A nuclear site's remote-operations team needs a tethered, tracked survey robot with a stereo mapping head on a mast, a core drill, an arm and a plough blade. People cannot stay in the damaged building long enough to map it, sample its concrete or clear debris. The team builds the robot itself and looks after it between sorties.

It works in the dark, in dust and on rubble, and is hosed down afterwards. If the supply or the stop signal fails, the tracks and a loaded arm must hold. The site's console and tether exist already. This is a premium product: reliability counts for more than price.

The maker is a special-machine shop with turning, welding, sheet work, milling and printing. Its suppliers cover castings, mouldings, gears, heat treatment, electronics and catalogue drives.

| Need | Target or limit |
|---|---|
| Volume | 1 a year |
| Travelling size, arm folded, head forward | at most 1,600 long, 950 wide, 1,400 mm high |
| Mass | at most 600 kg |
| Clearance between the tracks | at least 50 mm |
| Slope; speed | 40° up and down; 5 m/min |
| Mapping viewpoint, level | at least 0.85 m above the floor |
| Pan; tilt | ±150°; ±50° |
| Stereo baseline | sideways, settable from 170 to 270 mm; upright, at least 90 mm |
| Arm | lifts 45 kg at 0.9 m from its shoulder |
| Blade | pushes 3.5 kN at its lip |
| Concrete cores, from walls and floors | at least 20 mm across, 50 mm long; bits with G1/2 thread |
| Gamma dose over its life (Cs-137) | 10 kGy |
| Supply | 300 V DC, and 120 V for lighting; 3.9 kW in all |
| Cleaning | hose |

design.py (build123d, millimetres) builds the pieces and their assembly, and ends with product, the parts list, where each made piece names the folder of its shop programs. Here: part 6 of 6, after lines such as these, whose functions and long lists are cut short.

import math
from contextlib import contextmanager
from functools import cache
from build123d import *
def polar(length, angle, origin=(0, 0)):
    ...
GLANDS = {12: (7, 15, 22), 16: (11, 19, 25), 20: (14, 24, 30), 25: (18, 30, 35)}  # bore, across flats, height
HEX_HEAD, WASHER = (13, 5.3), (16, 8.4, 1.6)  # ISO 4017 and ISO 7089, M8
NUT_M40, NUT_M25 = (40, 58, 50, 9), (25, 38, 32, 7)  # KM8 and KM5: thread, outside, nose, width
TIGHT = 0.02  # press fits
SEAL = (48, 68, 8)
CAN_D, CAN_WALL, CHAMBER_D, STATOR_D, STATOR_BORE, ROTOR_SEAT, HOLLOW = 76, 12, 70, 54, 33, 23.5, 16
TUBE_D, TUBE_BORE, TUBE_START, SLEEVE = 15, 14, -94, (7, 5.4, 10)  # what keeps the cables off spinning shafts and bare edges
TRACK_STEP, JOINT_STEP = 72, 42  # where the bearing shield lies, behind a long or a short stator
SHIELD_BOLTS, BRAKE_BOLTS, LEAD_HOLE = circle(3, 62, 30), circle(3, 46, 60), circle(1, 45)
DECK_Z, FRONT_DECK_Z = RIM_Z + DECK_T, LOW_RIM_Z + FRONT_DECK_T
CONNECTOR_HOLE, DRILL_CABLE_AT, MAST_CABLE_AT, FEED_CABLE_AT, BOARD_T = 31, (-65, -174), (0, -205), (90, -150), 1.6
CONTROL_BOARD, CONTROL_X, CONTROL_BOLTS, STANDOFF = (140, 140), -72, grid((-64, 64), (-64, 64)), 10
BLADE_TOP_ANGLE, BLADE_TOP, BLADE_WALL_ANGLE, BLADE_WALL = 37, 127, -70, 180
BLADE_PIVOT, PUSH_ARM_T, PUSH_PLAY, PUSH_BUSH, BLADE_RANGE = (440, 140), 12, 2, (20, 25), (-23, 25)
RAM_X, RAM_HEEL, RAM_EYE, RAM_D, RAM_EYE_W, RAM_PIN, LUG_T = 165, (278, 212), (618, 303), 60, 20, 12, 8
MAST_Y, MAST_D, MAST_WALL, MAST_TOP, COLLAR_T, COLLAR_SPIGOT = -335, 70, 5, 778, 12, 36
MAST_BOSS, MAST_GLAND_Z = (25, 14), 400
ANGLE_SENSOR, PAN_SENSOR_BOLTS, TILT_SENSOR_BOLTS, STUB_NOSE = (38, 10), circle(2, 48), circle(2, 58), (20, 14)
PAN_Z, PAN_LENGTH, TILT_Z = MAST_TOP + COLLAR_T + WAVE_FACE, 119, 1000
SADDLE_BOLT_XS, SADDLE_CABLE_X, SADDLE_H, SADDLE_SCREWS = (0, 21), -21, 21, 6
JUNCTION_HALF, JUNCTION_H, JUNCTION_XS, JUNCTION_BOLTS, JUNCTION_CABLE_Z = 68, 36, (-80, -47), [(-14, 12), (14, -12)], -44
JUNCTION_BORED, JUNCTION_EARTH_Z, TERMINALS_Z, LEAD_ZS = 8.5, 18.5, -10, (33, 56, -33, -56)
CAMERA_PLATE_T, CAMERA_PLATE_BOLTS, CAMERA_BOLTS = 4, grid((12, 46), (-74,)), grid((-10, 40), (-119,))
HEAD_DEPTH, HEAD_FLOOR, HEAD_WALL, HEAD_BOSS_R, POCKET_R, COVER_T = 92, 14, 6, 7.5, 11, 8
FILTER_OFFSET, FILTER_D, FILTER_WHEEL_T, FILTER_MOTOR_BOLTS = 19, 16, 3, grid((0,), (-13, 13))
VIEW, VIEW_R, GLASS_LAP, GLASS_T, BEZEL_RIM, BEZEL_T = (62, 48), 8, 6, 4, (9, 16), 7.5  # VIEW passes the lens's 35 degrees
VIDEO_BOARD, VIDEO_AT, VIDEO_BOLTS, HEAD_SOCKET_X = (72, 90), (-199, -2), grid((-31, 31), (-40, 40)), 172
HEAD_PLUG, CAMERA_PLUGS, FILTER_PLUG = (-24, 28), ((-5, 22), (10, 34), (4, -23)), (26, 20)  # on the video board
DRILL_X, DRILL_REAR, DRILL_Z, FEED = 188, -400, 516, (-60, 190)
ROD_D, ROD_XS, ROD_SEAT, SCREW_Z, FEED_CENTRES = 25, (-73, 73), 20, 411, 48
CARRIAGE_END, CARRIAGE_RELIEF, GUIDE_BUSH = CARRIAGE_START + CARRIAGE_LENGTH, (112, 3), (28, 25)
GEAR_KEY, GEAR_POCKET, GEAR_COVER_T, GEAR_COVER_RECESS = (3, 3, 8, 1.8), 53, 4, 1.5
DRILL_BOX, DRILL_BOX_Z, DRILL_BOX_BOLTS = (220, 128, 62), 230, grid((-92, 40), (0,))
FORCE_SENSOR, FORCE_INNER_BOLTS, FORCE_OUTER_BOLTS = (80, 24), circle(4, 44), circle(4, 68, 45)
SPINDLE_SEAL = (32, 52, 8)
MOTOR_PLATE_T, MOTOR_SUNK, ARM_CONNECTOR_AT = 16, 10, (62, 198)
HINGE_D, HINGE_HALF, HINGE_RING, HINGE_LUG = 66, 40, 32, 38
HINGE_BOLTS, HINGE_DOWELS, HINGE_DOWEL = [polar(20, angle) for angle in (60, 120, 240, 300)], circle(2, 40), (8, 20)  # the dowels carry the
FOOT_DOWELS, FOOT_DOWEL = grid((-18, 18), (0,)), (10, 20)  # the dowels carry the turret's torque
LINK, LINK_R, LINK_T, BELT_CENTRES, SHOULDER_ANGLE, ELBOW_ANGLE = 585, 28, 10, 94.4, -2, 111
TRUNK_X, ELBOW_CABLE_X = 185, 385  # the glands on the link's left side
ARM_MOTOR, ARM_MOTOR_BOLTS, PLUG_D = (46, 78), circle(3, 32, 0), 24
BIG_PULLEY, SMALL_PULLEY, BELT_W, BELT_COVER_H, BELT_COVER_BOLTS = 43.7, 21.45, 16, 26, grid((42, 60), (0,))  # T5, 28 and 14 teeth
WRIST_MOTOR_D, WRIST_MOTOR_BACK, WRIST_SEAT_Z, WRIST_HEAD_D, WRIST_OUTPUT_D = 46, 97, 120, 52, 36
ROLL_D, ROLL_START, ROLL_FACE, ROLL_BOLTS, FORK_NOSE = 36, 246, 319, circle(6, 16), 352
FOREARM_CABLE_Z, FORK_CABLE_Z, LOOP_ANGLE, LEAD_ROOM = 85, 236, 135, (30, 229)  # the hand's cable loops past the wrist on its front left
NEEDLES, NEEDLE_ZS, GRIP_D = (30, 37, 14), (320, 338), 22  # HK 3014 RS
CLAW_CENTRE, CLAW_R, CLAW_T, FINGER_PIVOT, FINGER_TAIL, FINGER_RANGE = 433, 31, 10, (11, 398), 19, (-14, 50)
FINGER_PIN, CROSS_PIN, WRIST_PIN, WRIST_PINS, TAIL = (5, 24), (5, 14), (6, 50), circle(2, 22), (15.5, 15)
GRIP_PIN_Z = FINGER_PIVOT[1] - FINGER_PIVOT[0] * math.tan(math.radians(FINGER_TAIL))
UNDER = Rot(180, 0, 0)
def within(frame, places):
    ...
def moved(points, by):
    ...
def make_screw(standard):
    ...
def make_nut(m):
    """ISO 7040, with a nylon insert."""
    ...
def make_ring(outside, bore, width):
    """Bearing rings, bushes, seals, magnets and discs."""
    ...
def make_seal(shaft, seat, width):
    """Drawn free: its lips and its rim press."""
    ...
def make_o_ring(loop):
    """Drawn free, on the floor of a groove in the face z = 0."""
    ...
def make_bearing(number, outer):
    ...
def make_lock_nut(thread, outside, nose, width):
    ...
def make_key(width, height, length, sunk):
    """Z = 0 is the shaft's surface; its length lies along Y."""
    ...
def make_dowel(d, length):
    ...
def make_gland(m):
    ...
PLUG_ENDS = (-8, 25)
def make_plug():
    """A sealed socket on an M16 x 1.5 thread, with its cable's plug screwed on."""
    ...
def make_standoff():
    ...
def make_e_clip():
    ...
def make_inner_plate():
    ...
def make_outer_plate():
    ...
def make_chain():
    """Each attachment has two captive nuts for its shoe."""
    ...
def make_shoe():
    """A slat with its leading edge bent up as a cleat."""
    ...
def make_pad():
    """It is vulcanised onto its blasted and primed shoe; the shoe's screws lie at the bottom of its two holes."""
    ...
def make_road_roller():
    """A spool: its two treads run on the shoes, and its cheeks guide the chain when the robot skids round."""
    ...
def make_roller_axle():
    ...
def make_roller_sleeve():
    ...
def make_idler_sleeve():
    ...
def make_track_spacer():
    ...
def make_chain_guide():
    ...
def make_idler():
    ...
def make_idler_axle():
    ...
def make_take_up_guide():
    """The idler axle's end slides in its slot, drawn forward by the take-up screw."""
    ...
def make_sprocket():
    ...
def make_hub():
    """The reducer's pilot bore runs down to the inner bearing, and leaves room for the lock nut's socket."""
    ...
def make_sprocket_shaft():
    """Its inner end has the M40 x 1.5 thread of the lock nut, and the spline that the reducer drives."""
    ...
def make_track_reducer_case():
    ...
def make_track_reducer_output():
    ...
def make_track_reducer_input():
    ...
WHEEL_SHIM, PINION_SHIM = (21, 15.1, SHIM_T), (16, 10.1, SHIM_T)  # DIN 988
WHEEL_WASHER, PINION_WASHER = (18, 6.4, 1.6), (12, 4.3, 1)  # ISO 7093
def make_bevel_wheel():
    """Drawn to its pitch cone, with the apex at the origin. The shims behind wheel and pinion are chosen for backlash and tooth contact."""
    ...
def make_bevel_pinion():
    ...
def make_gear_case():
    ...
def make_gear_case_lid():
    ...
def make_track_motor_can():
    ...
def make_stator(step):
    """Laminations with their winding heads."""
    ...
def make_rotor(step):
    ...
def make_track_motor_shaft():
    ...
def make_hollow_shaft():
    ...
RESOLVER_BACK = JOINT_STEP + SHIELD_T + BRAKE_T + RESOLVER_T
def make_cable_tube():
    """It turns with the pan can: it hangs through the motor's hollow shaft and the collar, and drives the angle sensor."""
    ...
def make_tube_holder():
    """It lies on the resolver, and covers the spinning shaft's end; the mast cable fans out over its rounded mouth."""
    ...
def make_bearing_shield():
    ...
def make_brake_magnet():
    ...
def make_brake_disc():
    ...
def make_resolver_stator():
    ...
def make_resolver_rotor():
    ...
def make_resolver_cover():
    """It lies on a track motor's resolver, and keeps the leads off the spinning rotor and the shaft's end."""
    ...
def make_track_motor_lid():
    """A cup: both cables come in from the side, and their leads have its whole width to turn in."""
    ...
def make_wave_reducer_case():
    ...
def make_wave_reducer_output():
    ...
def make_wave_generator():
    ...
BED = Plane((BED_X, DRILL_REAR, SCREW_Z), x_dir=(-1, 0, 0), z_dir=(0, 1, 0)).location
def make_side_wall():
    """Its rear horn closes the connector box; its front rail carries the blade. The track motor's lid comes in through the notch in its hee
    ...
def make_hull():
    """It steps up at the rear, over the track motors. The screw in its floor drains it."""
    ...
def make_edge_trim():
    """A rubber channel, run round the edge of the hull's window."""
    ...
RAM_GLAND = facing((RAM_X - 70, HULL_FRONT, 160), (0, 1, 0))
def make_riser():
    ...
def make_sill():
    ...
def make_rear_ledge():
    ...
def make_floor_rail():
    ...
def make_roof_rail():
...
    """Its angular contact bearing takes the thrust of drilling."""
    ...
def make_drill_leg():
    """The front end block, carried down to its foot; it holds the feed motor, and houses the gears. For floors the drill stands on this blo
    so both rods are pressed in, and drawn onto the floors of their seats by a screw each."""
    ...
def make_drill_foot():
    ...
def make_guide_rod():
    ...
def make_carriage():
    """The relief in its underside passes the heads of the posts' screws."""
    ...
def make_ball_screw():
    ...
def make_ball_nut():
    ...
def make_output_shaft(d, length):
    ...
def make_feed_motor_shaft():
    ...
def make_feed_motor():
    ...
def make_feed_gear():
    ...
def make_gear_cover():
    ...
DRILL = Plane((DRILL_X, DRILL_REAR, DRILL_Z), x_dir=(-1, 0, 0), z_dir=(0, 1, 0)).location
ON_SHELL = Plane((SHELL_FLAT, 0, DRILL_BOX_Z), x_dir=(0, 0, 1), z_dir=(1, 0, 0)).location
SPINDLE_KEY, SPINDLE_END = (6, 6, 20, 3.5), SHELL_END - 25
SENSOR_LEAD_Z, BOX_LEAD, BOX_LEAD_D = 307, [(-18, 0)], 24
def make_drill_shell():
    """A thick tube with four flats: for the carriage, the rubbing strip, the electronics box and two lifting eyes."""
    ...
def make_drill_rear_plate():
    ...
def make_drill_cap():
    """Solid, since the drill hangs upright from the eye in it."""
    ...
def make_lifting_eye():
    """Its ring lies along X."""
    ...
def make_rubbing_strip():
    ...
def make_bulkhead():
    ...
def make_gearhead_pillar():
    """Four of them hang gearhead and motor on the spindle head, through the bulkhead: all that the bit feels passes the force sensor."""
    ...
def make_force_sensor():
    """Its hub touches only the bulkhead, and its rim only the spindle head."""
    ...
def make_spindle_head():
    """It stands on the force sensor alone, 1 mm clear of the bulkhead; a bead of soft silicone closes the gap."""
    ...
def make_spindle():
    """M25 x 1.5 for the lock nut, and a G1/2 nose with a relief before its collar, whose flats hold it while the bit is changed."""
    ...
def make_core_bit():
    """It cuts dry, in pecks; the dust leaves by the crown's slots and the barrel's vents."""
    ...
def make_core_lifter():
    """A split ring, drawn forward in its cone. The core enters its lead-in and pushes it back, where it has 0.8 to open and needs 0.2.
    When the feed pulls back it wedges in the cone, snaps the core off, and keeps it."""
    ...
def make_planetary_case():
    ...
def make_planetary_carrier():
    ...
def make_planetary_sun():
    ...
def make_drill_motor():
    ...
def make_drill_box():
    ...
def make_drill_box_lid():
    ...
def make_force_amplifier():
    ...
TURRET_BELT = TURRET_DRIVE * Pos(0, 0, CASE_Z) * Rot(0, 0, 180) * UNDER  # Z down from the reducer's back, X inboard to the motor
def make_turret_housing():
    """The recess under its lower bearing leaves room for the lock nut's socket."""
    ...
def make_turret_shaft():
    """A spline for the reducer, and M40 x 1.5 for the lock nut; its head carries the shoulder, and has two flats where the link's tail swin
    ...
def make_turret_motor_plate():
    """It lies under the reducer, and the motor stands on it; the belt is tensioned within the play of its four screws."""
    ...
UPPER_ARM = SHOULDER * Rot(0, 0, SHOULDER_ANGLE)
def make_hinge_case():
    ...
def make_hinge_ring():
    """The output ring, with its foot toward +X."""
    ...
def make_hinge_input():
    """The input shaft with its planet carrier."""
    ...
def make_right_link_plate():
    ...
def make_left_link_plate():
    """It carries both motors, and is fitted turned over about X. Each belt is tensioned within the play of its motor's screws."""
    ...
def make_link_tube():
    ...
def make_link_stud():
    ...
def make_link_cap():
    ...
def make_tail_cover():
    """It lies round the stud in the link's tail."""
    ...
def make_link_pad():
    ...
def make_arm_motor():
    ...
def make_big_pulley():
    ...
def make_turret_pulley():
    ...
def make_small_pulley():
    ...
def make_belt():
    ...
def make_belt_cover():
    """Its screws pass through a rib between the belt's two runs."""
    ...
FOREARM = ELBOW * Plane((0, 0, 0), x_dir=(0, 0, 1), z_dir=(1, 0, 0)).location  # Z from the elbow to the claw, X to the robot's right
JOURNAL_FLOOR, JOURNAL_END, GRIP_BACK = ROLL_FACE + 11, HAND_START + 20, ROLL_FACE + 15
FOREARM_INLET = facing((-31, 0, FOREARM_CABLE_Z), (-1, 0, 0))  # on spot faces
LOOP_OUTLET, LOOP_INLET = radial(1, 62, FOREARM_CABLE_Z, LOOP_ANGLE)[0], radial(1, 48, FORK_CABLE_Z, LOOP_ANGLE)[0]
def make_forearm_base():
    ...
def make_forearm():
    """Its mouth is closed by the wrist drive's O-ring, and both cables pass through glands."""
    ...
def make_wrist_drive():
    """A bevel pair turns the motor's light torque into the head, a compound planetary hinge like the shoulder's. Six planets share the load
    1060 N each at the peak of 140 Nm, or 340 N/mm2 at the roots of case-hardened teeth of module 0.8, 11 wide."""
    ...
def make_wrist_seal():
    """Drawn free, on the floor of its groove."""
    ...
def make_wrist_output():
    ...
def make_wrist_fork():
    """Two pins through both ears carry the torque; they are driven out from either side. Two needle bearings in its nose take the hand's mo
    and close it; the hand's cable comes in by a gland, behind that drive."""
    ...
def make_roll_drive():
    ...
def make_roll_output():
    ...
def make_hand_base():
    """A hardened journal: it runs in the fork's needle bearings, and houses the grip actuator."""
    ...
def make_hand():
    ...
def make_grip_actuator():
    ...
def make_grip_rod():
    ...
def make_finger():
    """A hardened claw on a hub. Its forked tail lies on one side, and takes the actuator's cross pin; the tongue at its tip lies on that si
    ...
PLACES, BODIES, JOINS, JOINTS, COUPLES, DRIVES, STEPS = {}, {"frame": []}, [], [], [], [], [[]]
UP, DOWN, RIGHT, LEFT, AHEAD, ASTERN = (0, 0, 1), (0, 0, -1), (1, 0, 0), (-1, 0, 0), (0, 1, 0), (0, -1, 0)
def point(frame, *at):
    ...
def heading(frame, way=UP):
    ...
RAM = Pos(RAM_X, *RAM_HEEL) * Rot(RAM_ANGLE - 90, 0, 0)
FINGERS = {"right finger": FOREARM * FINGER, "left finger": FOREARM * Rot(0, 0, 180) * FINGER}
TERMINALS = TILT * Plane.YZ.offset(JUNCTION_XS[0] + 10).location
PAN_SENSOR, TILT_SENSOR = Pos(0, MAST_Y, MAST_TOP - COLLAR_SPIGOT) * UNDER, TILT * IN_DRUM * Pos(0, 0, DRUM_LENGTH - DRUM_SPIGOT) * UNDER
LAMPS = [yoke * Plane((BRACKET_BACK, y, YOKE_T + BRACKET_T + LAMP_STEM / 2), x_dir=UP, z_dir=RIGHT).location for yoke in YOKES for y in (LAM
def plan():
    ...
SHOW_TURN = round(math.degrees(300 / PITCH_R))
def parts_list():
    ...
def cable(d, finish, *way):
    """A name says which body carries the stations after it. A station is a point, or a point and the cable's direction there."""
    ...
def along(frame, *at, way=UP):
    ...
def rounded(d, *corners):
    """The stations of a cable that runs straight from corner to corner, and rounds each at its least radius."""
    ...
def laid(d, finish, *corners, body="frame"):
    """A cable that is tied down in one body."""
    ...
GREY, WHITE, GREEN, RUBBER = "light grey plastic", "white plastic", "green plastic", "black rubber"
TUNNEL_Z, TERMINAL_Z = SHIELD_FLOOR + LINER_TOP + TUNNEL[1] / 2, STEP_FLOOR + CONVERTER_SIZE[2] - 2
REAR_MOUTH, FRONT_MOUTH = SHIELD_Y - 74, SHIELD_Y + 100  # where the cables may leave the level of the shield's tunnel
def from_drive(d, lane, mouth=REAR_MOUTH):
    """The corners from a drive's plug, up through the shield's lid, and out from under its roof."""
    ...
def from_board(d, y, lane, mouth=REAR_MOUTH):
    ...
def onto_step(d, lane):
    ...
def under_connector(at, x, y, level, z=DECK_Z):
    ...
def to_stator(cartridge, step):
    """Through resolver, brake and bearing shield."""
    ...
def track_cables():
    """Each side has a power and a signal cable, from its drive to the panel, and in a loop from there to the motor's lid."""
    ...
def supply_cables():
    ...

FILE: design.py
def mast_cables():
    """One torsion cable runs from the hatch into the mast, twists there, passes the cable tube, and fans out under the saddle."""
    def to_drum(x, y):
        return "pan", along(PAN, x, y, RESOLVER_BACK + 2), *(((SADDLE_CABLE_X + x, MAST_Y + y, z), UP) for z in (PAN_Z + PAN_LENGTH - 4, TILT_Z - CHAMBER_D / 2))

    def out_of_stub(y):
        return ((-66, MAST_Y + y, TILT_Z), LEFT), "tilt", ((-142, MAST_Y + y, TILT_Z), LEFT)

    socket, board = HEAD * HEAD_SOCKET, HEAD * Pos(*VIDEO_AT, HEAD_FLOOR + STANDOFF + BOARD_T)
    yield laid(6, RUBBER, *from_board(6, 40, -19.5), onto_step(6, -19.5), *under_connector(MAST_CABLE_AT, -9, 5, 244))
    yield laid(3, RUBBER, *from_board(3, 50, -14.3), onto_step(3, -14.3), *under_connector(MAST_CABLE_AT, -1, 10, 246))
    yield laid(8, RUBBER, *from_drive(8, 41), onto_step(8, 41), (41, -175, 240), *under_connector(MAST_CABLE_AT, 6, -1, 252))
    yield cable(13, RUBBER, "frame", ((*MAST_CABLE_AT, DECK_Z + 34), UP), along(MAST_GLAND, 0, 0, GLANDS[20][2], way=DOWN), along(MAST_GLAND, 0, 0, -MAST_BOSS[1], way=DOWN),
                ((0, MAST_Y - 16, MAST_GLAND_Z + 46), UP), ((0, MAST_Y, MAST_GLAND_Z + 160), UP), "pan", along(PAN, 0, 0, TUBE_START - 10), along(PAN, 0, 0, RESOLVER_BACK + 2))
    yield cable(3, RUBBER, "frame", along(PAN_SENSOR, 0, 16, ANGLE_SENSOR[1]), ((0, MAST_Y - 26, MAST_GLAND_Z + 70), DOWN), (0, MAST_Y - 14, MAST_GLAND_Z + 12),
                along(MAST_GLAND, 0, 0, -MAST_BOSS[1]), along(MAST_GLAND, 0, 0, -8))
    yield cable(6, RUBBER, *to_drum(0, 3.4), *out_of_stub(2), (-170, MAST_Y + 40, TILT_Z - 10), (-172, MAST_Y + 130, TILT_Z - 16), along(socket, 0, 0, PLUG_ENDS[1], way=DOWN))
    yield cable(5, RUBBER, "tilt", along(socket, 0, 0, PLUG_ENDS[0], way=DOWN), along(HEAD, 145, 121, 86, way=LEFT), along(HEAD, -180, 121, 86, way=LEFT),
                along(HEAD, -226, 58, 86, way=ASTERN), along(board, *HEAD_PLUG, 36, way=DOWN), along(board, *HEAD_PLUG, 0, way=DOWN))
    yield cable(3, RUBBER, *to_drum(0, -4.8), *out_of_stub(-3), (-160, MAST_Y - 10, TILT_Z - 30), (-135, MAST_Y - 40, TILT_Z - 105), (-95, MAST_Y - 52, TILT_Z - 119),
                along(TILT, -30, CAMERA_BOLTS[0][1], -70, way=RIGHT))
    yield cable(5, RUBBER, *to_drum(3.8, -1.6), (-36, MAST_Y + 14, TILT_Z - 8), *to_stator(TILT * IN_DRUM, JOINT_STEP))
    yield cable(3, RUBBER, *to_drum(-4.5, 3), along(TILT_SENSOR, 0, 16, ANGLE_SENSOR[1], way=DOWN))
    yield cable(5, RUBBER, "pan", along(PAN, 3.8, -1.6, RESOLVER_BACK + 2), along(PAN, 13, -10, RESOLVER_BACK + 22, way=RIGHT),
                along(PAN, *LEAD_HOLE[0], RESOLVER_BACK + SLEEVE[2], way=DOWN), *to_stator(PAN, JOINT_STEP))
    yield cable(5, WHITE, *to_drum(-3.8, -1.6), (-30, MAST_Y - 12, TILT_Z - 12), along(TILT, -36, 0, JUNCTION_CABLE_Z, way=LEFT), along(TILT, -48, 0, JUNCTION_CABLE_Z, way=LEFT),
                along(TERMINALS, 0, TERMINALS_Z - 13, 8, way=AHEAD))
    yield cable(2, GREEN, "pan", along(TERMINALS, 0, TERMINALS_Z + 8, 10), along(TERMINALS, 0, JUNCTION_EARTH_Z - 12, 10, way=DOWN), along(TERMINALS, 0, JUNCTION_EARTH_Z - 12, 1, way=DOWN))
    # Each lamp's lead is gripped in its gland, and its loop of 420 follows the tilt to both ends.
    for outlet, lamp in zip(within(TILT, LEAD_OUTLETS), (LAMPS[0], LAMPS[1], LAMPS[3], LAMPS[2])):
        x, side, up = outlet.position.X, math.copysign(1, lamp.position.X), math.copysign(1, lamp.position.Z - TILT_Z)
        yield cable(3, WHITE, "pan", along(TERMINALS, 4 * up, TERMINALS_Z + 6 * side, 10), along(outlet, 0, 0, -8))
        yield cable(8, WHITE, "pan", along(outlet, 0, 0, -8), along(outlet, 0, 0, GLANDS[16][2]), (x + side * 10 + 22, -522, TILT_Z + up * 22),
                    "tilt", (side * 92 + 60, -578, TILT_Z + up * 100), (side * 124 + 34, -528, TILT_Z + up * 184), along(lamp, 0, 0, -34))
    for carrier, plug in zip(CARRIERS, CAMERA_PLUGS):
        outlet = carrier * CAMERA * Pos(CAMERA_OUTLET.position)
        start, end = Vector(outlet.position.X, outlet.position.Y, 86), Vector(*moved([plug], VIDEO_AT)[0], 86)
        run = (end - start).normalized()
        yield cable(3, RUBBER, "tilt", along(HEAD * outlet, 0, -13, 0, way=AHEAD), along(HEAD * outlet, way=AHEAD), along(HEAD, *(start + run * 9), way=run),
                    along(HEAD, *(end - run * 20), way=run), along(board, *plug, 40, way=DOWN), along(board, *plug, 0, way=DOWN))
    yield cable(3, RUBBER, "tilt", along(HEAD * CARRIERS[0] * CAMERA, -FILTER_OFFSET - 10, 0, 52, way=LEFT), along(board, *FILTER_PLUG, 0, way=DOWN))


def arm_cables():
    """The trunk's loop follows turret and shoulder to their ends; its sheath ends in the link's tube, where it branches."""
    (x, y), motor_r, left = ARM_CONNECTOR_AT, ARM_MOTOR[0] / 2, UPPER_ARM * UNDER * Pos(0, 0, HINGE_HALF)
    trunk, outlet, inlet = left * Pos(TRUNK_X, 0, LINK_T), left * Pos(ELBOW_CABLE_X, 0), FOREARM * FOREARM_INLET
    motor = point(TURRET_BELT, BELT_CENTRES, -motor_r, -40)
    yield laid(6, RUBBER, *from_drive(6, 58.5, FRONT_MOUTH), (58.5, 64, motor[2]), (motor[0], 112, motor[2]), motor)
    for d, lane, level, aside_x, off in ((10, 70, 183, 20, (-5, 5)), (6, 116, 171, 38, (2, -7)), (4, 136, 164, 38, (8, 1))):
        yield laid(d, RUBBER, *from_drive(d, lane, FRONT_MOUTH), (lane, FRONT_MOUTH + TUNNEL_Z - level, level), (aside_x, 145, level),
                   *under_connector(ARM_CONNECTOR_AT, *off, level, FRONT_DECK_Z))
    yield cable(16, RUBBER, "frame", ((x, y, FRONT_DECK_Z + 34), UP), (x - 28, y + 8, 345), (x - 110, y + 40, 358), (x - 170, y + 105, 378),
                "upper arm", (x - 120, y + 160, 400), along(trunk, 0, 0, GLANDS[25][2], way=DOWN), along(trunk, 0, 0, -20, way=DOWN))
    yield cable(8, RUBBER, "upper arm", along(trunk, -4, 0, -20, way=DOWN), along(UPPER_ARM, BELT_CENTRES + motor_r, 0, 24, way=LEFT))
    yield cable(8, RUBBER, "upper arm", along(trunk, 3, 4, -20, way=DOWN), along(UPPER_ARM, TRUNK_X + 60, -4, 24, way=RIGHT), along(UPPER_ARM, LINK - BELT_CENTRES - motor_r, 0, 24, way=RIGHT))
    # The forearm's cable bows over the elbow's axis, beside the belt cover, and is gripped in a gland at each end.
    yield cable(10, RUBBER, "upper arm", along(trunk, 3, -4, -20, way=DOWN), along(UPPER_ARM, TRUNK_X + 45, 4, 6, way=RIGHT), along(UPPER_ARM, ELBOW_CABLE_X - 40, 0, 6, way=RIGHT),
                along(outlet, 0, 0, -8), along(outlet, 0, 0, GLANDS[16][2]), along(UPPER_ARM, ELBOW_CABLE_X + 50, -4, -112, way=RIGHT), point(UPPER_ARM, LINK - 22, -14, -110),
                "forearm", point(FOREARM, -118, 10, 34), along(inlet, 0, 0, GLANDS[16][2], way=DOWN), along(inlet, 0, 0, -8, way=DOWN))
    # In the forearm it parts: one branch to the wrist motor, and the hand's cores to their gland.
    loop_out, loop_in, tip = FOREARM * LOOP_OUTLET, FOREARM * LOOP_INLET, GLANDS[12][2]
    yield laid(4, RUBBER, point(FOREARM, -23, -3, FOREARM_CABLE_Z - 1), point(FOREARM, 4, -8, FOREARM_CABLE_Z - 1), point(FOREARM, 4, -8, WRIST_MOTOR_BACK), body="forearm")
    yield laid(3, RUBBER, point(inlet, 0, 0, -8), point(FOREARM, 0, 0, FOREARM_CABLE_Z), point(loop_out, 0, 0, -8), body="forearm")
    # The hand's cable bows past the wrist from gland to gland. It has 250 free, and follows the wrist to both ends at a radius of 20 or more.
    bow = [point(FOREARM, *polar(r, LOOP_ANGLE - sag), z) for r, sag, z in ((110, 5, 105), (131, 7, 160), (107, 5, 215))]
    yield cable(5.5, RUBBER, "forearm", along(loop_out, 0, 0, -8), along(loop_out, 0, 0, tip), *bow[:2], "wrist", bow[2], along(loop_in, 0, 0, tip, way=DOWN), along(loop_in, 0, 0, -8, way=DOWN))
    yield laid(3, RUBBER, point(loop_in, 0, 0, -8), point(FOREARM, 0, 0, FORK_CABLE_Z), point(FOREARM, 0, 0, ROLL_START), body="wrist")
    yield cable(4, RUBBER, "hand", along(FOREARM, 0, 0, ROLL_FACE), along(FOREARM, 0, 0, GRIP_BACK))
    gland_x, _, gland_z = point(RAM_GLAND)
    inside = rounded(6, *from_drive(6, 144, FRONT_MOUTH), (144, 68, 198), (108.3, 120, 184), (108.3, 190, 184), (gland_x, 220, gland_z), point(RAM_GLAND, 0, 0, GLANDS[16][2]))
    yield cable(6, RUBBER, "frame", *inside, (103, 325, 185), "ram", along(RAM, -RAM_D / 2, 0, 70, way=RIGHT))


def drill_cables():
    """Both outer cables are long enough for the whole feed on all three seats of the drill."""
    box, (x, y), (fx, fy) = DRILL * ON_SHELL, DRILL_CABLE_AT, FEED_CABLE_AT
    gland, lead_x = box * Pos(*BOX_LEAD[0], DRILL_BOX[2] + 4), BOX_LEAD[0][0]
    for d, lane, level, off in ((11, 15, 251, (-3, 0)), (5, 24, 264, (7, -9))):
        yield laid(d, RUBBER, *from_drive(d, lane), (lane, y + off[1], level), *under_connector(DRILL_CABLE_AT, *off, level))
    yield laid(4, GREY, *from_board(4, 10, -25.5, -145), *under_connector(DRILL_CABLE_AT, 7, 9, 245))
    yield cable(14, RUBBER, "frame", ((x, y, DECK_Z + 34), UP), (x - 22, y + 36, 420), (x - 105, y + 150, 440), (x - 170, y + 215, 485),
                "feed", (x - 160, y + 170, 545), (x - 60, y + 30, 530), along(gland, 0, 0, GLANDS[25][2], way=DOWN), along(box, lead_x, 0, -31, way=DOWN))
    yield cable(4, RUBBER, "feed", along(box, -31, 22, 22, way=RIGHT), along(box, SENSOR_LEAD_Z - DRILL_BOX_Z, 0, 8, way=DOWN), along(DRILL, FORCE_SENSOR[0] / 2, 0, SENSOR_LEAD_Z, way=LEFT))
    yield cable(4, GREY, "feed", along(box, -31, -18, 26, way=RIGHT), along(gland, 0, -5, -8))
    yield laid(6, RUBBER, *from_drive(6, fx - 2, fy), (fx - 2, fy, DECK_Z + PLUG_ENDS[0]))
    yield cable(6, RUBBER, "frame", ((fx, fy, DECK_Z + PLUG_ENDS[1]), UP), (fx - 22, fy + 15, 354), (fx - 85, fy + 45, 312), (fx - 140, fy + 105, 305), (fx - 118, fy + 165, 305), (fx - 68, fy + 145, 308),
                (fx - 42, fy + 80, 348), along(BED * FEED_MOTOR, 20, 0, -88, way=LEFT))


if __name__ == "__main__":
    plan()
    assembly = Compound(children=[
        *[at * make_hull() for at in PLACES["Hull"]],  # Hull
        *[at * make_side_wall() for at in PLACES["Side wall"]],  # Side wall
        *[at * make_riser() for at in PLACES["Riser"]],  # Riser
        *[at * make_sill() for at in PLACES["Sill"]],  # Sill
        *[at * make_rear_ledge() for at in PLACES["Rear ledge"]],  # Rear ledge
        *[at * make_floor_rail() for at in PLACES["Floor rail"]],  # Floor rail
        *[at * make_roof_rail() for at in PLACES["Roof rail"]],  # Roof rail
        *[at * make_bearer() for at in PLACES["Bearer"]],  # Bearer
        *[at * make_hull_lug() for at in PLACES["Hull lug"]],  # Hull lug
        *[at * make_tether_eye() for at in PLACES["Tether eye"]],  # Tether eye
        *[at * make_weld_stud() for at in PLACES["Weld stud"]],  # Weld stud
        *[at * make_edge_trim() for at in PLACES["Edge trim"]],  # Edge trim
        *[at * make_gland(12) for at in PLACES["Gland M12"]],  # Gland M12
        *[at * make_gland(16) for at in PLACES["Gland"]],  # Gland
        *[at * make_gland(20) for at in PLACES["Gland M20"]],  # Gland M20
        *[at * make_gland(25) for at in PLACES["Gland M25"]],  # Gland M25
        *[at * make_inner_plate() for at in PLACES["Inner plate"]],  # Inner plate
        *[at * make_hub() for at in PLACES["Hub"]],  # Hub
        *[at * make_seal(*SEAL) for at in PLACES["Shaft seal"]],  # Shaft seal
        *[at * make_sprocket_shaft() for at in PLACES["Sprocket shaft"]],  # Sprocket shaft
        *[at * make_lock_nut(*NUT_M40) for at in PLACES["Lock nut M40"]],  # Lock nut M40
        *[at * make_track_reducer_case() for at in PLACES["Track reducer case"]],  # Track reducer case
        *[at * make_track_reducer_output() for at in PLACES["Track reducer output"]],  # Track reducer output
        *[at * make_track_reducer_input() for at in PLACES["Track reducer input"]],  # Track reducer input
        *[at * make_gear_case() for at in PLACES["Gear case"]],  # Gear case
        *[at * make_bevel_wheel() for at in PLACES["Bevel wheel"]],  # Bevel wheel
        *[at * make_ring(*WHEEL_SHIM) for at in PLACES["Wheel shim"]],  # Wheel shim
        *[at * make_ring(*WHEEL_WASHER) for at in PLACES["Wheel washer"]],  # Wheel washer
        *[at * make_track_motor_can() for at in PLACES["Track motor can"]],  # Track motor can
        *[at * make_stator(TRACK_STEP) for at in PLACES["Long stator"]],  # Long stator
        *[at * make_track_motor_shaft() for at in PLACES["Track motor shaft"]],  # Track motor shaft
        *[at * make_rotor(TRACK_STEP) for at in PLACES["Long rotor"]],  # Long rotor
        *[at * make_bearing_shield() for at in PLACES["Bearing shield"]],  # Bearing shield
        *[at * make_ring(SLEEVE[0] + 0.2, *SLEEVE[1:]) for at in PLACES["Lead sleeve"]],  # Lead sleeve
        *[at * make_brake_magnet() for at in PLACES["Brake magnet"]],  # Brake magnet
        *[at * make_brake_disc() for at in PLACES["Brake disc"]],  # Brake disc
        *[at * make_resolver_stator() for at in PLACES["Resolver stator"]],  # Resolver stator
        *[at * make_resolver_rotor() for at in PLACES["Resolver rotor"]],  # Resolver rotor
        *[at * make_resolver_cover() for at in PLACES["Resolver cover"]],  # Resolver cover
        *[at * make_bevel_pinion() for at in PLACES["Bevel pinion"]],  # Bevel pinion
        *[at * make_ring(*PINION_SHIM) for at in PLACES["Pinion shim"]],  # Pinion shim
        *[at * make_ring(*PINION_WASHER) for at in PLACES["Pinion washer"]],  # Pinion washer
        *[at * make_track_motor_lid() for at in PLACES["Track motor lid"]],  # Track motor lid
        *[at * make_gear_case_lid() for at in PLACES["Gear case lid"]],  # Gear case lid
        *[at * make_sprocket() for at in PLACES["Sprocket"]],  # Sprocket
        *[at * make_outer_plate() for at in PLACES["Outer plate"]],  # Outer plate
        *[at * make_road_roller() for at in PLACES["Road roller"]],  # Road roller
        *[at * make_roller_axle() for at in PLACES["Roller axle"]],  # Roller axle
        *[at * make_roller_sleeve() for at in PLACES["Roller sleeve"]],  # Roller sleeve
        *[at * make_track_spacer() for at in PLACES["Track spacer"]],  # Track spacer
        *[at * make_take_up_guide() for at in PLACES["Take-up guide"]],  # Take-up guide
        *[at * make_idler() for at in PLACES["Idler"]],  # Idler
        *[at * make_idler_axle() for at in PLACES["Idler axle"]],  # Idler axle
        *[at * make_idler_sleeve() for at in PLACES["Idler sleeve"]],  # Idler sleeve
        *[at * make_chain_guide() for at in PLACES["Chain guide"]],  # Chain guide
        *[at * make_chain() for at in PLACES["Chain"]],  # Chain
        *[at * make_shoe() for at in PLACES["Shoe"]],  # Shoe
        *[at * make_pad() for at in PLACES["Pad"]],  # Pad
        *[at * make_shield_base() for at in PLACES["Shield base"]],  # Shield base
        *[at * make_shield_side() for at in PLACES["Shield side"]],  # Shield side

        *[at * make_shield_end() for at in PLACES["Shield end"]],  # Shield end
        *[at * make_liner("Tungsten floor") for at in PLACES["Tungsten floor"]],  # Tungsten floor
        *[at * make_liner("Tungsten side") for at in PLACES["Tungsten side"]],  # Tungsten side
        *[at * make_liner("Tungsten end") for at in PLACES["Tungsten end"]],  # Tungsten end
        *[at * make_liner("Tungsten lid") for at in PLACES["Tungsten lid"]],  # Tungsten lid
        *[at * make_liner("Tungsten strip") for at in PLACES["Tungsten strip"]],  # Tungsten strip
        *[at * make_liner("Tungsten roof") for at in PLACES["Tungsten roof"]],  # Tungsten roof
        *[at * make_drive_tray() for at in PLACES["Drive tray"]],  # Drive tray
        *[at * make_servo_drive() for at in PLACES["Servo drive"]],  # Servo drive
        *[at * make_servo_drive() for at in PLACES["Spindle drive"]],  # Spindle drive
        *[at * make_standoff() for at in PLACES["Standoff"]],  # Standoff
        *[at * make_control_board() for at in PLACES["Control board"]],  # Control board
        *[at * make_shield_lid() for at in PLACES["Shield lid"]],  # Shield lid
        *[at * make_ring(14, 8.7, 1) for at in PLACES["Bonded seal"]],  # Bonded seal
        *[at * make_converter() for at in PLACES["Converter"]],  # Converter
        *[at * make_nut(5) for at in PLACES["Nut M5"]],  # Nut M5
        *[at * make_contactor() for at in PLACES["Contactor"]],  # Contactor
        *[at * make_brake_chopper() for at in PLACES["Brake chopper"]],  # Brake chopper
        *[at * make_earth_lug() for at in PLACES["Earth lug"]],  # Earth lug
        *[at * make_connector_panel() for at in PLACES["Connector panel"]],  # Connector panel
        *[at * make_panel_gasket() for at in PLACES["Panel gasket"]],  # Panel gasket
        *[at * make_backshell() for at in PLACES["Backshell"]],  # Backshell
        *[at * make_connector() for at in PLACES["Tether connector"]],  # Tether connector
        *[at * make_plug() for at in PLACES["Plug"]],  # Plug
        *[at * make_fuse_holder() for at in PLACES["Fuse holder"]],  # Fuse holder
        *[at * make_blade() for at in PLACES["Blade"]],  # Blade
        *[at * make_push_arm() for at in PLACES["Push arm"]],  # Push arm
        *[at * make_blade_lug() for at in PLACES["Blade lug"]],  # Blade lug
        *[at * make_blade_rib() for at in PLACES["Blade rib"]],  # Blade rib
        *[at * make_blade_brace() for at in PLACES["Blade brace"]],  # Blade brace
        *[at * make_wear_edge() for at in PLACES["Wear edge"]],  # Wear edge
        *[at * make_nut(8) for at in PLACES["Nut M8"]],  # Nut M8
        *[at * make_ring(PUSH_BUSH[1] + 2 * TIGHT, PUSH_BUSH[0], PUSH_ARM_T) for at in PLACES["Blade bush"]],  # Blade bush
        *[at * make_pivot_sleeve() for at in PLACES["Pivot sleeve"]],  # Pivot sleeve
        *[at * make_ram_body() for at in PLACES["Ram body"]],  # Ram body
        *[at * make_ram_rod() for at in PLACES["Ram rod"]],  # Ram rod
        *[at * make_clevis_pin() for at in PLACES["Clevis pin"]],  # Clevis pin
        *[at * make_e_clip() for at in PLACES["Pin clip"]],  # Pin clip
        *[at * make_front_deck() for at in PLACES["Front deck"]],  # Front deck
        *[at * make_front_gasket() for at in PLACES["Front gasket"]],  # Front gasket
        *[at * make_turret_housing() for at in PLACES["Turret housing"]],  # Turret housing
        *[at * make_turret_shaft() for at in PLACES["Turret shaft"]],  # Turret shaft
        *[at * make_dowel(*FOOT_DOWEL) for at in PLACES["Foot dowel"]],  # Foot dowel
        *[at * make_turret_motor_plate() for at in PLACES["Turret motor plate"]],  # Turret motor plate
        *[at * make_turret_pulley() for at in PLACES["Turret pulley"]],  # Turret pulley
        *[at * make_floor_spacer() for at in PLACES["Floor spacer"]],  # Floor spacer
        *[at * make_connector() for at in PLACES["Arm connector"]],  # Arm connector
        *[at * make_cable_tube() for at in PLACES["Cable tube"]],  # Cable tube
        *[at * make_hinge_case() for at in PLACES["Hinge case"]],  # Hinge case
        *[at * make_hinge_ring() for at in PLACES["Hinge ring"]],  # Hinge ring
        *[at * make_hinge_input() for at in PLACES["Hinge input"]],  # Hinge input
        *[at * make_dowel(*HINGE_DOWEL) for at in PLACES["Hinge dowel"]],  # Hinge dowel
        *[at * make_stator(JOINT_STEP) for at in PLACES["Short stator"]],  # Short stator
        *[at * make_hollow_shaft() for at in PLACES["Hollow shaft"]],  # Hollow shaft
        *[at * make_rotor(JOINT_STEP) for at in PLACES["Short rotor"]],  # Short rotor
        *[at * make_wave_reducer_case() for at in PLACES["Wave reducer case"]],  # Wave reducer case
        *[at * make_wave_reducer_output() for at in PLACES["Wave reducer output"]],  # Wave reducer output
        *[at * make_wave_generator() for at in PLACES["Wave generator"]],  # Wave generator
        *[at * make_deck() for at in PLACES["Deck"]],  # Deck
        *[at * make_ledge() for at in PLACES["Ledge"]],  # Ledge
        *[at * make_deck_gasket() for at in PLACES["Deck gasket"]],  # Deck gasket
        *[at * make_connector() for at in PLACES["Mast connector"]],  # Mast connector
        *[at * make_connector() for at in PLACES["Drill connector"]],  # Drill connector
        *[at * make_hatch() for at in PLACES["Hatch"]],  # Hatch
        *[at * make_sensor_package() for at in PLACES["Sensor package"]],  # Sensor package
        *[at * make_drill_leg() for at in PLACES["Drill leg"]],  # Drill leg
        *[at * make_feed_motor() for at in PLACES["Feed motor"]],  # Feed motor
        *[at * make_feed_motor_shaft() for at in PLACES["Feed motor shaft"]],  # Feed motor shaft
        *[at * make_drill_foot() for at in PLACES["Drill foot"]],  # Drill foot
        *[at * make_mast_foot() for at in PLACES["Mast foot"]],  # Mast foot
        *[at * make_mast() for at in PLACES["Mast"]],  # Mast
        *[at * make_mast_boss() for at in PLACES["Mast boss"]],  # Mast boss
        *[at * make_post() for at in PLACES["Post"]],  # Post
        *[at * make_drill_bed() for at in PLACES["Drill bed"]],  # Drill bed
        *[at * make_ring(*WASHER) for at in PLACES["Washer M8"]],  # Washer M8
        *[at * make_guide_rod() for at in PLACES["Guide rod"]],  # Guide rod
        *[at * make_spindle_head() for at in PLACES["Spindle head"]],  # Spindle head
        *[at * make_spindle() for at in PLACES["Spindle"]],  # Spindle
        *[at * make_seal(*SPINDLE_SEAL) for at in PLACES["Spindle seal"]],  # Spindle seal
        *[at * make_lock_nut(*NUT_M25) for at in PLACES["Lock nut M25"]],  # Lock nut M25
        *[at * make_key(*SPINDLE_KEY) for at in PLACES["Spindle key"]],  # Spindle key
        *[at * make_force_sensor() for at in PLACES["Force sensor"]],  # Force sensor
        *[at * make_bulkhead() for at in PLACES["Bulkhead"]],  # Bulkhead
        *[at * make_gearhead_pillar() for at in PLACES["Gearhead pillar"]],  # Gearhead pillar
        *[at * make_planetary_case() for at in PLACES["Planetary case"]],  # Planetary case
        *[at * make_planetary_carrier() for at in PLACES["Planetary carrier"]],  # Planetary carrier
        *[at * make_planetary_sun() for at in PLACES["Planetary sun"]],  # Planetary sun
        *[at * make_drill_motor() for at in PLACES["Drill motor"]],  # Drill motor
        *[at * make_output_shaft(16, 24) for at in PLACES["Drill motor shaft"]],  # Drill motor shaft
        *[at * make_drill_shell() for at in PLACES["Drill shell"]],  # Drill shell
        *[at * make_drill_rear_plate() for at in PLACES["Drill rear plate"]],  # Drill rear plate
        *[at * make_drill_cap() for at in PLACES["Drill cap"]],  # Drill cap
        *[at * make_rubbing_strip() for at in PLACES["Rubbing strip"]],  # Rubbing strip
        *[at * make_drill_box() for at in PLACES["Drill box"]],  # Drill box
        *[at * make_force_amplifier() for at in PLACES["Force amplifier"]],  # Force amplifier
        *[at * make_drill_box_lid() for at in PLACES["Drill box lid"]],  # Drill box lid
        *[at * make_lifting_eye() for at in PLACES["Lifting eye"]],  # Lifting eye
        *[at * make_carriage() for at in PLACES["Carriage"]],  # Carriage
        *[at * make_ring(GUIDE_BUSH[0] + 2 * TIGHT, ROD_D + TIGHT, GUIDE_BUSH[1]) for at in PLACES["Guide bush"]],  # Guide bush
        *[at * make_ball_screw() for at in PLACES["Ball screw"]],  # Ball screw
        *[at * make_ball_nut() for at in PLACES["Ball nut"]],  # Ball nut
        *[at * make_end_block() for at in PLACES["End block"]],  # End block
        *[at * make_key(*GEAR_KEY) for at in PLACES["Gear key"]],  # Gear key
        *[at * make_feed_gear() for at in PLACES["Feed gear"]],  # Feed gear
        *[at * make_gear_cover() for at in PLACES["Gear cover"]],  # Gear cover
        *[at * make_core_bit() for at in PLACES["Core bit"]],  # Core bit
        *[at * make_core_lifter() for at in PLACES["Core lifter"]],  # Core lifter
        *[at * make_left_link_plate() for at in PLACES["Left link plate"]],  # Left link plate
        *[at * make_link_stud() for at in PLACES["Link stud"]],  # Link stud
        *[at * make_link_tube() for at in PLACES["Link tube"]],  # Link tube
        *[at * make_arm_motor() for at in PLACES["Arm motor"]],  # Arm motor
        *[at * make_output_shaft(8, LINK_T + BELT_W + 5) for at in PLACES["Arm motor shaft"]],  # Arm motor shaft
        *[at * make_arm_motor() for at in PLACES["Elbow motor"]],  # Elbow motor
        *[at * make_output_shaft(8, LINK_T + BELT_W + 5) for at in PLACES["Elbow motor shaft"]],  # Elbow motor shaft
        *[at * make_forearm_base() for at in PLACES["Forearm base"]],  # Forearm base
        *[at * make_forearm() for at in PLACES["Forearm"]],  # Forearm
        *[at * make_wrist_drive() for at in PLACES["Wrist drive"]],  # Wrist drive
        *[at * make_wrist_output() for at in PLACES["Wrist output"]],  # Wrist output
        *[at * make_wrist_seal() for at in PLACES["Wrist seal"]],  # Wrist seal
        *[at * make_wrist_fork() for at in PLACES["Wrist fork"]],  # Wrist fork
        *[at * make_dowel(*WRIST_PIN) for at in PLACES["Wrist pin"]],  # Wrist pin
        *[at * make_roll_drive() for at in PLACES["Roll drive"]],  # Roll drive
        *[at * make_roll_output() for at in PLACES["Roll output"]],  # Roll output
        *[at * make_ring(NEEDLES[1], NEEDLES[0] + TIGHT, NEEDLES[2]) for at in PLACES["Needle bearing"]],  # Needle bearing
        *[at * make_hand_base() for at in PLACES["Hand base"]],  # Hand base
        *[at * make_hand() for at in PLACES["Hand"]],  # Hand
        *[at * make_grip_actuator() for at in PLACES["Grip actuator"]],  # Grip actuator
        *[at * make_grip_rod() for at in PLACES["Grip rod"]],  # Grip rod
        *[at * make_dowel(*CROSS_PIN) for at in PLACES["Cross pin"]],  # Cross pin
        *[at * make_finger() for at in PLACES["Finger"]],  # Finger
        *[at * make_dowel(*FINGER_PIN) for at in PLACES["Finger pin"]],  # Finger pin
        *[at * make_right_link_plate() for at in PLACES["Right link plate"]],  # Right link plate
        *[at * make_link_pad() for at in PLACES["Link pad"]],  # Link pad
        *[at * make_link_cap() for at in PLACES["Link cap"]],  # Link cap
        *[at * make_tail_cover() for at in PLACES["Tail cover"]],  # Tail cover
        *[at * make_big_pulley() for at in PLACES["Big pulley"]],  # Big pulley
        *[at * make_small_pulley() for at in PLACES["Small pulley"]],  # Small pulley
        *[at * make_belt() for at in PLACES["Belt"]],  # Belt
        *[at * make_belt_cover() for at in PLACES["Belt cover"]],  # Belt cover
        *[at * make_pan_can() for at in PLACES["Pan can"]],  # Pan can
        *[at * make_collar() for at in PLACES["Collar"]],  # Collar
        *[at * make_tube_holder() for at in PLACES["Tube holder"]],  # Tube holder
        *[at * make_angle_sensor(TUBE_D, tuple(PAN_SENSOR_BOLTS)) for at in PLACES["Pan sensor"]],  # Pan sensor
        *[at * make_sensor_rotor(TUBE_D) for at in PLACES["Pan sensor rotor"]],  # Pan sensor rotor
        *[at * make_angle_sensor(STUB_NOSE[0], tuple(TILT_SENSOR_BOLTS)) for at in PLACES["Tilt sensor"]],  # Tilt sensor
        *[at * make_sensor_rotor(STUB_NOSE[0]) for at in PLACES["Tilt sensor rotor"]],  # Tilt sensor rotor
        *[at * make_tilt_drum() for at in PLACES["Tilt drum"]],  # Tilt drum
        *[at * make_drum_lid() for at in PLACES["Drum lid"]],  # Drum lid
        *[at * make_saddle() for at in PLACES["Saddle"]],  # Saddle
        *[at * make_lamp_junction() for at in PLACES["Lamp junction"]],  # Lamp junction
        *[at * make_terminal_block() for at in PLACES["Terminal block"]],  # Terminal block
        *[at * make_right_yoke() for at in PLACES["Right yoke"]],  # Right yoke
        *[at * make_yoke_bar() for at in PLACES["Yoke bar"]],  # Yoke bar
        *[at * make_left_yoke() for at in PLACES["Left yoke"]],  # Left yoke
        *[at * make_camera_plate() for at in PLACES["Camera plate"]],  # Camera plate
        *[at * make_driving_camera() for at in PLACES["Driving camera"]],  # Driving camera
        *[at * make_tilt_stub() for at in PLACES["Tilt stub"]],  # Tilt stub
        *[at * make_ring(14.7, 12, 34) for at in PLACES["Stub sleeve"]],  # Stub sleeve
        *[at * make_lamp_bracket() for at in PLACES["Lamp bracket"]],  # Lamp bracket
        *[at * make_lamp() for at in PLACES["Lamp"]],  # Lamp
        *[at * make_glass(69.9, 5, LAMP_RIM - 6) for at in PLACES["Lamp glass"]],  # Lamp glass
        *[at * make_head_housing() for at in PLACES["Head housing"]],  # Head housing
        *[at * make_head_cleat() for at in PLACES["Head cleat"]],  # Head cleat
        *[at * make_camera_carrier() for at in PLACES["Camera carrier"]],  # Camera carrier
        *[at * make_mirror_shield() for at in PLACES["Mirror shield"]],  # Mirror shield
        *[at * make_mirror_lead() for at in PLACES["Mirror lead"]],  # Mirror lead
        *[at * make_mirror() for at in PLACES["Mirror"]],  # Mirror
        *[at * make_camera_shield() for at in PLACES["Camera shield"]],  # Camera shield
        *[at * make_camera_lead() for at in PLACES["Camera lead"]],  # Camera lead
        *[at * make_board_camera() for at in PLACES["Board camera"]],  # Board camera
        *[at * make_shield_cap() for at in PLACES["Shield cap"]],  # Shield cap
        *[at * make_cap_lead() for at in PLACES["Cap lead"]],  # Cap lead
        *[at * make_filter_motor() for at in PLACES["Filter motor"]],  # Filter motor
        *[at * make_filter_motor_shaft() for at in PLACES["Filter motor shaft"]],  # Filter motor shaft
        *[at * make_filter_wheel() for at in PLACES["Filter wheel"]],  # Filter wheel
        *[at * make_glass(FILTER_D, 2) for at in PLACES["Colour filter"]],  # Colour filter
        *[at * make_video_board() for at in PLACES["Video board"]],  # Video board
        *[at * make_o_ring(head_seal_line()) for at in PLACES["Head seal"]],  # Head seal
        *[at * make_head_cover() for at in PLACES["Head cover"]],  # Head cover
        *[at * make_o_ring(window_line("Centre", GLASS_LAP / 2)) for at in PLACES["Centre window seal"]],  # Centre window seal
        *[at * make_window("Centre") for at in PLACES["Centre window"]],  # Centre window
        *[at * make_centre_bezel() for at in PLACES["Centre bezel"]],  # Centre bezel
        *[at * make_o_ring(window_line("Left", GLASS_LAP / 2)) for at in PLACES["Left window seal"]],  # Left window seal
        *[at * make_window("Left") for at in PLACES["Left window"]],  # Left window
        *[at * make_left_bezel() for at in PLACES["Left bezel"]],  # Left bezel
        *[at * make_o_ring(window_line("Lower", GLASS_LAP / 2)) for at in PLACES["Lower window seal"]],  # Lower window seal
        *[at * make_window("Lower") for at in PLACES["Lower window"]],  # Lower window
        *[at * make_lower_bezel() for at in PLACES["Lower bezel"]],  # Lower bezel
        *[at * make_bearing("32008", outer=False) for at in PLACES["Bearing 32008 inner ring"]],  # Bearing 32008 inner ring
        *[at * make_bearing("32008", outer=True) for at in PLACES["Bearing 32008 outer ring"]],  # Bearing 32008 outer ring
        *[at * make_bearing("6000", outer=False) for at in PLACES["Bearing 6000 inner ring"]],  # Bearing 6000 inner ring
        *[at * make_bearing("6000", outer=True) for at in PLACES["Bearing 6000 outer ring"]],  # Bearing 6000 outer ring
        *[at * make_bearing("6004", outer=False) for at in PLACES["Bearing 6004 inner ring"]],  # Bearing 6004 inner ring
        *[at * make_bearing("6004", outer=True) for at in PLACES["Bearing 6004 outer ring"]],  # Bearing 6004 outer ring
        *[at * make_bearing("6005", outer=False) for at in PLACES["Bearing 6005 inner ring"]],  # Bearing 6005 inner ring
        *[at * make_bearing("6005", outer=True) for at in PLACES["Bearing 6005 outer ring"]],  # Bearing 6005 outer ring
        *[at * make_bearing("6205", outer=False) for at in PLACES["Bearing 6205 inner ring"]],  # Bearing 6205 inner ring
        *[at * make_bearing("6205", outer=True) for at in PLACES["Bearing 6205 outer ring"]],  # Bearing 6205 outer ring
        *[at * make_bearing("6804", outer=False) for at in PLACES["Bearing 6804 inner ring"]],  # Bearing 6804 inner ring
        *[at * make_bearing("6804", outer=True) for at in PLACES["Bearing 6804 outer ring"]],  # Bearing 6804 outer ring
        *[at * make_bearing("708", outer=False) for at in PLACES["Bearing 708 inner ring"]],  # Bearing 708 inner ring
        *[at * make_bearing("708", outer=True) for at in PLACES["Bearing 708 outer ring"]],  # Bearing 708 outer ring
        *[at * make_bearing("7205", outer=False) for at in PLACES["Bearing 7205 inner ring"]],  # Bearing 7205 inner ring
        *[at * make_bearing("7205", outer=True) for at in PLACES["Bearing 7205 outer ring"]],  # Bearing 7205 outer ring
        *[at * make_screw("ISO7380 M3x8") for at in PLACES["Button screw M3x8"]],  # Button screw M3x8
        *[at * make_screw("ISO7380 M3x12") for at in PLACES["Button screw M3x12"]],  # Button screw M3x12
        *[at * make_screw("ISO7380 M4x12") for at in PLACES["Button screw M4x12"]],  # Button screw M4x12
        *[at * make_screw("ISO7380 M4x16") for at in PLACES["Button screw M4x16"]],  # Button screw M4x16
        *[at * make_screw("ISO7380 M5x6") for at in PLACES["Button screw M5x6"]],  # Button screw M5x6
        *[at * make_screw("ISO7380 M5x10") for at in PLACES["Button screw M5x10"]],  # Button screw M5x10
        *[at * make_screw("ISO7380 M5x12") for at in PLACES["Button screw M5x12"]],  # Button screw M5x12
        *[at * make_screw("ISO7380 M5x16") for at in PLACES["Button screw M5x16"]],  # Button screw M5x16
        *[at * make_screw("ISO7380 M6x10") for at in PLACES["Button screw M6x10"]],  # Button screw M6x10
        *[at * make_screw("ISO7380 M6x20") for at in PLACES["Button screw M6x20"]],  # Button screw M6x20
        *[at * make_screw("ISO4762 M2.5x6") for at in PLACES["Cap screw M2.5x6"]],  # Cap screw M2.5x6
        *[at * make_screw("ISO4762 M3x6") for at in PLACES["Cap screw M3x6"]],  # Cap screw M3x6
        *[at * make_screw("ISO4762 M3x8") for at in PLACES["Cap screw M3x8"]],  # Cap screw M3x8
        *[at * make_screw("ISO4762 M3x10") for at in PLACES["Cap screw M3x10"]],  # Cap screw M3x10
        *[at * make_screw("ISO4762 M3x16") for at in PLACES["Cap screw M3x16"]],  # Cap screw M3x16
        *[at * make_screw("ISO4762 M3x35") for at in PLACES["Cap screw M3x35"]],  # Cap screw M3x35
        *[at * make_screw("ISO4762 M3x40") for at in PLACES["Cap screw M3x40"]],  # Cap screw M3x40
        *[at * make_screw("ISO4762 M4x8") for at in PLACES["Cap screw M4x8"]],  # Cap screw M4x8
        *[at * make_screw("ISO4762 M4x10") for at in PLACES["Cap screw M4x10"]],  # Cap screw M4x10
        *[at * make_screw("ISO4762 M4x12") for at in PLACES["Cap screw M4x12"]],  # Cap screw M4x12
        *[at * make_screw("ISO4762 M4x16") for at in PLACES["Cap screw M4x16"]],  # Cap screw M4x16
        *[at * make_screw("ISO4762 M4x20") for at in PLACES["Cap screw M4x20"]],  # Cap screw M4x20
        *[at * make_screw("ISO4762 M4x30") for at in PLACES["Cap screw M4x30"]],  # Cap screw M4x30
        *[at * make_screw("ISO4762 M4x35") for at in PLACES["Cap screw M4x35"]],  # Cap screw M4x35
        *[at * make_screw("ISO4762 M4x45") for at in PLACES["Cap screw M4x45"]],  # Cap screw M4x45
        *[at * make_screw("ISO4762 M5x14") for at in PLACES["Cap screw M5x14"]],  # Cap screw M5x14
        *[at * make_screw("ISO4762 M5x16") for at in PLACES["Cap screw M5x16"]],  # Cap screw M5x16
        *[at * make_screw("ISO4762 M5x25") for at in PLACES["Cap screw M5x25"]],  # Cap screw M5x25
        *[at * make_screw("ISO4762 M5x35") for at in PLACES["Cap screw M5x35"]],  # Cap screw M5x35
        *[at * make_screw("ISO4762 M6x12") for at in PLACES["Cap screw M6x12"]],  # Cap screw M6x12
        *[at * make_screw("ISO4762 M6x16") for at in PLACES["Cap screw M6x16"]],  # Cap screw M6x16
        *[at * make_screw("ISO4762 M6x20") for at in PLACES["Cap screw M6x20"]],  # Cap screw M6x20
        *[at * make_screw("ISO4762 M8x10") for at in PLACES["Cap screw M8x10"]],  # Cap screw M8x10
        *[at * make_screw("ISO4762 M8x20") for at in PLACES["Cap screw M8x20"]],  # Cap screw M8x20
        *[at * make_screw("ISO4762 M8x30") for at in PLACES["Cap screw M8x30"]],  # Cap screw M8x30
        *[at * make_screw("ISO4762 M8x40") for at in PLACES["Cap screw M8x40"]],  # Cap screw M8x40
        *[at * make_screw("ISO4762 M8x60") for at in PLACES["Cap screw M8x60"]],  # Cap screw M8x60
        *[at * make_screw("ISO4762 M8x65") for at in PLACES["Cap screw M8x65"]],  # Cap screw M8x65
        *[at * make_screw("ISO4762 M10x20") for at in PLACES["Cap screw M10x20"]],  # Cap screw M10x20
        *[at * make_screw("ISO4762 M10x30") for at in PLACES["Cap screw M10x30"]],  # Cap screw M10x30
        *[at * make_screw("ISO4762 M10x35") for at in PLACES["Cap screw M10x35"]],  # Cap screw M10x35
        *[at * make_screw("ISO4762 M10x70") for at in PLACES["Cap screw M10x70"]],  # Cap screw M10x70
        *[at * make_screw("ISO4017 M8x50") for at in PLACES["Hex screw M8x50"]],  # Hex screw M8x50
        *[at * make_screw("ISO4017 M8x100") for at in PLACES["Hex screw M8x100"]],  # Hex screw M8x100
        *[at * make_screw("ISO4026 M3x6") for at in PLACES["Set screw M3x6"]],  # Set screw M3x6
        *[at * make_screw("ISO4026 M8x8") for at in PLACES["Set screw M8x8"]],  # Set screw M8x8
        *[at * make_screw("ISO10642 M3x8") for at in PLACES["Sunk screw M3x8"]],  # Sunk screw M3x8
        *[at * make_screw("ISO10642 M3x10") for at in PLACES["Sunk screw M3x10"]],  # Sunk screw M3x10
        *[at * make_screw("ISO10642 M3x12") for at in PLACES["Sunk screw M3x12"]],  # Sunk screw M3x12
        *[at * make_screw("ISO10642 M3x16") for at in PLACES["Sunk screw M3x16"]],  # Sunk screw M3x16
        *[at * make_screw("ISO10642 M4x12") for at in PLACES["Sunk screw M4x12"]],  # Sunk screw M4x12
        *[at * make_screw("ISO10642 M4x16") for at in PLACES["Sunk screw M4x16"]],  # Sunk screw M4x16
        *[at * make_screw("ISO10642 M4x20") for at in PLACES["Sunk screw M4x20"]],  # Sunk screw M4x20
        *[at * make_screw("ISO10642 M4x25") for at in PLACES["Sunk screw M4x25"]],  # Sunk screw M4x25
        *[at * make_screw("ISO10642 M4x30") for at in PLACES["Sunk screw M4x30"]],  # Sunk screw M4x30
        *[at * make_screw("ISO10642 M4x35") for at in PLACES["Sunk screw M4x35"]],  # Sunk screw M4x35
        *[at * make_screw("ISO10642 M5x16") for at in PLACES["Sunk screw M5x16"]],  # Sunk screw M5x16
        *[at * make_screw("ISO10642 M5x20") for at in PLACES["Sunk screw M5x20"]],  # Sunk screw M5x20
        *[at * make_screw("ISO10642 M5x25") for at in PLACES["Sunk screw M5x25"]],  # Sunk screw M5x25
        *[at * make_screw("ISO10642 M6x16") for at in PLACES["Sunk screw M6x16"]],  # Sunk screw M6x16
        *[at * make_screw("ISO10642 M6x20") for at in PLACES["Sunk screw M6x20"]],  # Sunk screw M6x20
        *[at * make_screw("ISO10642 M6x25") for at in PLACES["Sunk screw M6x25"]],  # Sunk screw M6x25
        *[at * make_screw("ISO10642 M8x20") for at in PLACES["Sunk screw M8x20"]],  # Sunk screw M8x20
        *[at * make_screw("ISO10642 M8x25") for at in PLACES["Sunk screw M8x25"]],  # Sunk screw M8x25
        *[at * make_screw("ISO10642 M10x30") for at in PLACES["Sunk screw M10x30"]],  # Sunk screw M10x30
    ])

    product = {
        "name": "Pioneer survey robot",
        "yearly": 1,
        "pieces": parts_list(),
        "bodies": BODIES,
        "joins": JOINS,
        "joints": JOINTS,
        "couples": COUPLES,
        "loops": [
            {"between": ["ram rod", "blade"], "at": [RAM_X, *RAM_EYE], "axis": list(RIGHT)},
            *({"between": [name, "grip"], "type": "slot", "at": point(FOREARM, 0, 0, GRIP_PIN_Z), "axis": heading(at), "along": heading(at, (*polar(1, FINGER_TAIL), 0))}
              for name, at in FINGERS.items()),
        ],
        "drives": DRIVES,
        "rolls": {"along": list(AHEAD), "wheels": []},
        # The arm lifts 45 kg; the claw shuts round such a load's bail with crossed tongues, and squeezes with about 95 N. The turret holds it at full reach on a side slope of 28 degrees.
        "tools": [{"on": "Hand-1", "at": point(FOREARM, 0, 0, CLAW_CENTRE), "payload_kg": 45}],
        # Rails. The tether brings 300 V DC 11 A, 120 V 5 A for the lamps, earth, the two-channel stop loop, a serial pair and video.
        #   Earth: tether connector to its own stud in the hull (green), and on as a core of every cable; the lamp junction has its own screw.
        #   Each supply has its breaker at the console, and the lamps' a 30 mA residual current device too.
        #   48 V 62 A, 16 mm2: converter, two contactors in series, then four three-axis drives of 25 A peak an axis and the spindle's drive of 80 A peak.
        #     The converter takes nothing back, so a chopper lies on the drives' side of the contactors: from 54 V on it burns what they return,
        #     at most 360 W down a slope of 45 degrees and about 200 after the gearing, and 2.4 kW while the spindle stops. Its thermal switch goes to the last drive.
        #   Stop: the buttons are at the console. Each loop holds its own relay on the control board, which feeds one contactor's coil and one safe-torque-off line of the drives;
        #     the brakes drop with either. The board reads both relays and both mirror contacts, and starts the converter's 48 V softly only after the contactors have closed.
        #   24 V 8 A: converter, with its own two fans, to the control board, which feeds brakes, contactor coils, sensor package, driving camera, force amplifier and video board.
        #   120 V 5 A: tether connector, 6.3 A fuse in the panel, mast cable, lamp junction, four lamps of 150 W. 12 V 1 A: video board to three cameras and the filter motor.
        # Each motor's cable holds its three phases, its resolver's six leads (to the same drive) and its brake's pair (to the control board).
        # Positions are known at power-up: from the multi-turn resolvers of turret, shoulder, elbow, wrist, roll and feed, from the potentiometers of pan, tilt, ram and gripper
        # (three leads each, to the analogue input of the same drive), and from the filter's index switch (to the video board).
        #   Drive 1: spindle, 4 mm2 (drill cable, with the force amplifier's supply and serial pair). Drive 2: pan, tilt (mast cable), turret. Drive 3: shoulder, elbow (arm cable), feed.
        #   Drive 4: left track (power and signal loops), wrist, wrist roll (arm cable). Drive 5: right track (power and signal loops), gripper (arm cable and slip ring), blade ram.
        "cables": [*supply_cables(), *track_cables(), *mast_cables(), *arm_cables(), *drill_cables()],
        "digs": ["Wear edge-1"],
        "order": STEPS[0],
        "show": [
            {"move": {"roll": 300, "right track": SHOW_TURN, "left track": SHOW_TURN, "pan": 50, "tilt": 20}, "light": True, "seconds": 1.2},
            {"move": {"pan": -70, "tilt": -25, "filter": 240, "feed": 180, "spindle": 720}, "seconds": 1.4},
            {"move": {"pan": 0, "feed": FEED[0], "spindle": 1440}, "seconds": 0.8},
            {"move": {"shoulder": 55, "elbow": -130, "wrist": -30, "grip": 9}, "seconds": 1.2},
            {"move": {"turret": 35, "wrist roll": 90, "ram stroke": 28}, "seconds": 1},
            {"move": {"grip": -3, "elbow": -90, "wrist": 20, "tilt": 0}, "seconds": 0.8},
        ],
        "spec": {"grams": 450000, "volts": 300, "watts": 3900, "mates": [["Spindle-1", "G1/2"]],
                 "loads": [{"on": "Blade-1", "newtons": 3500, "way": list(ASTERN), "at": [0, *down_the_blade(BLADE_WALL - 30)]}]},
    }
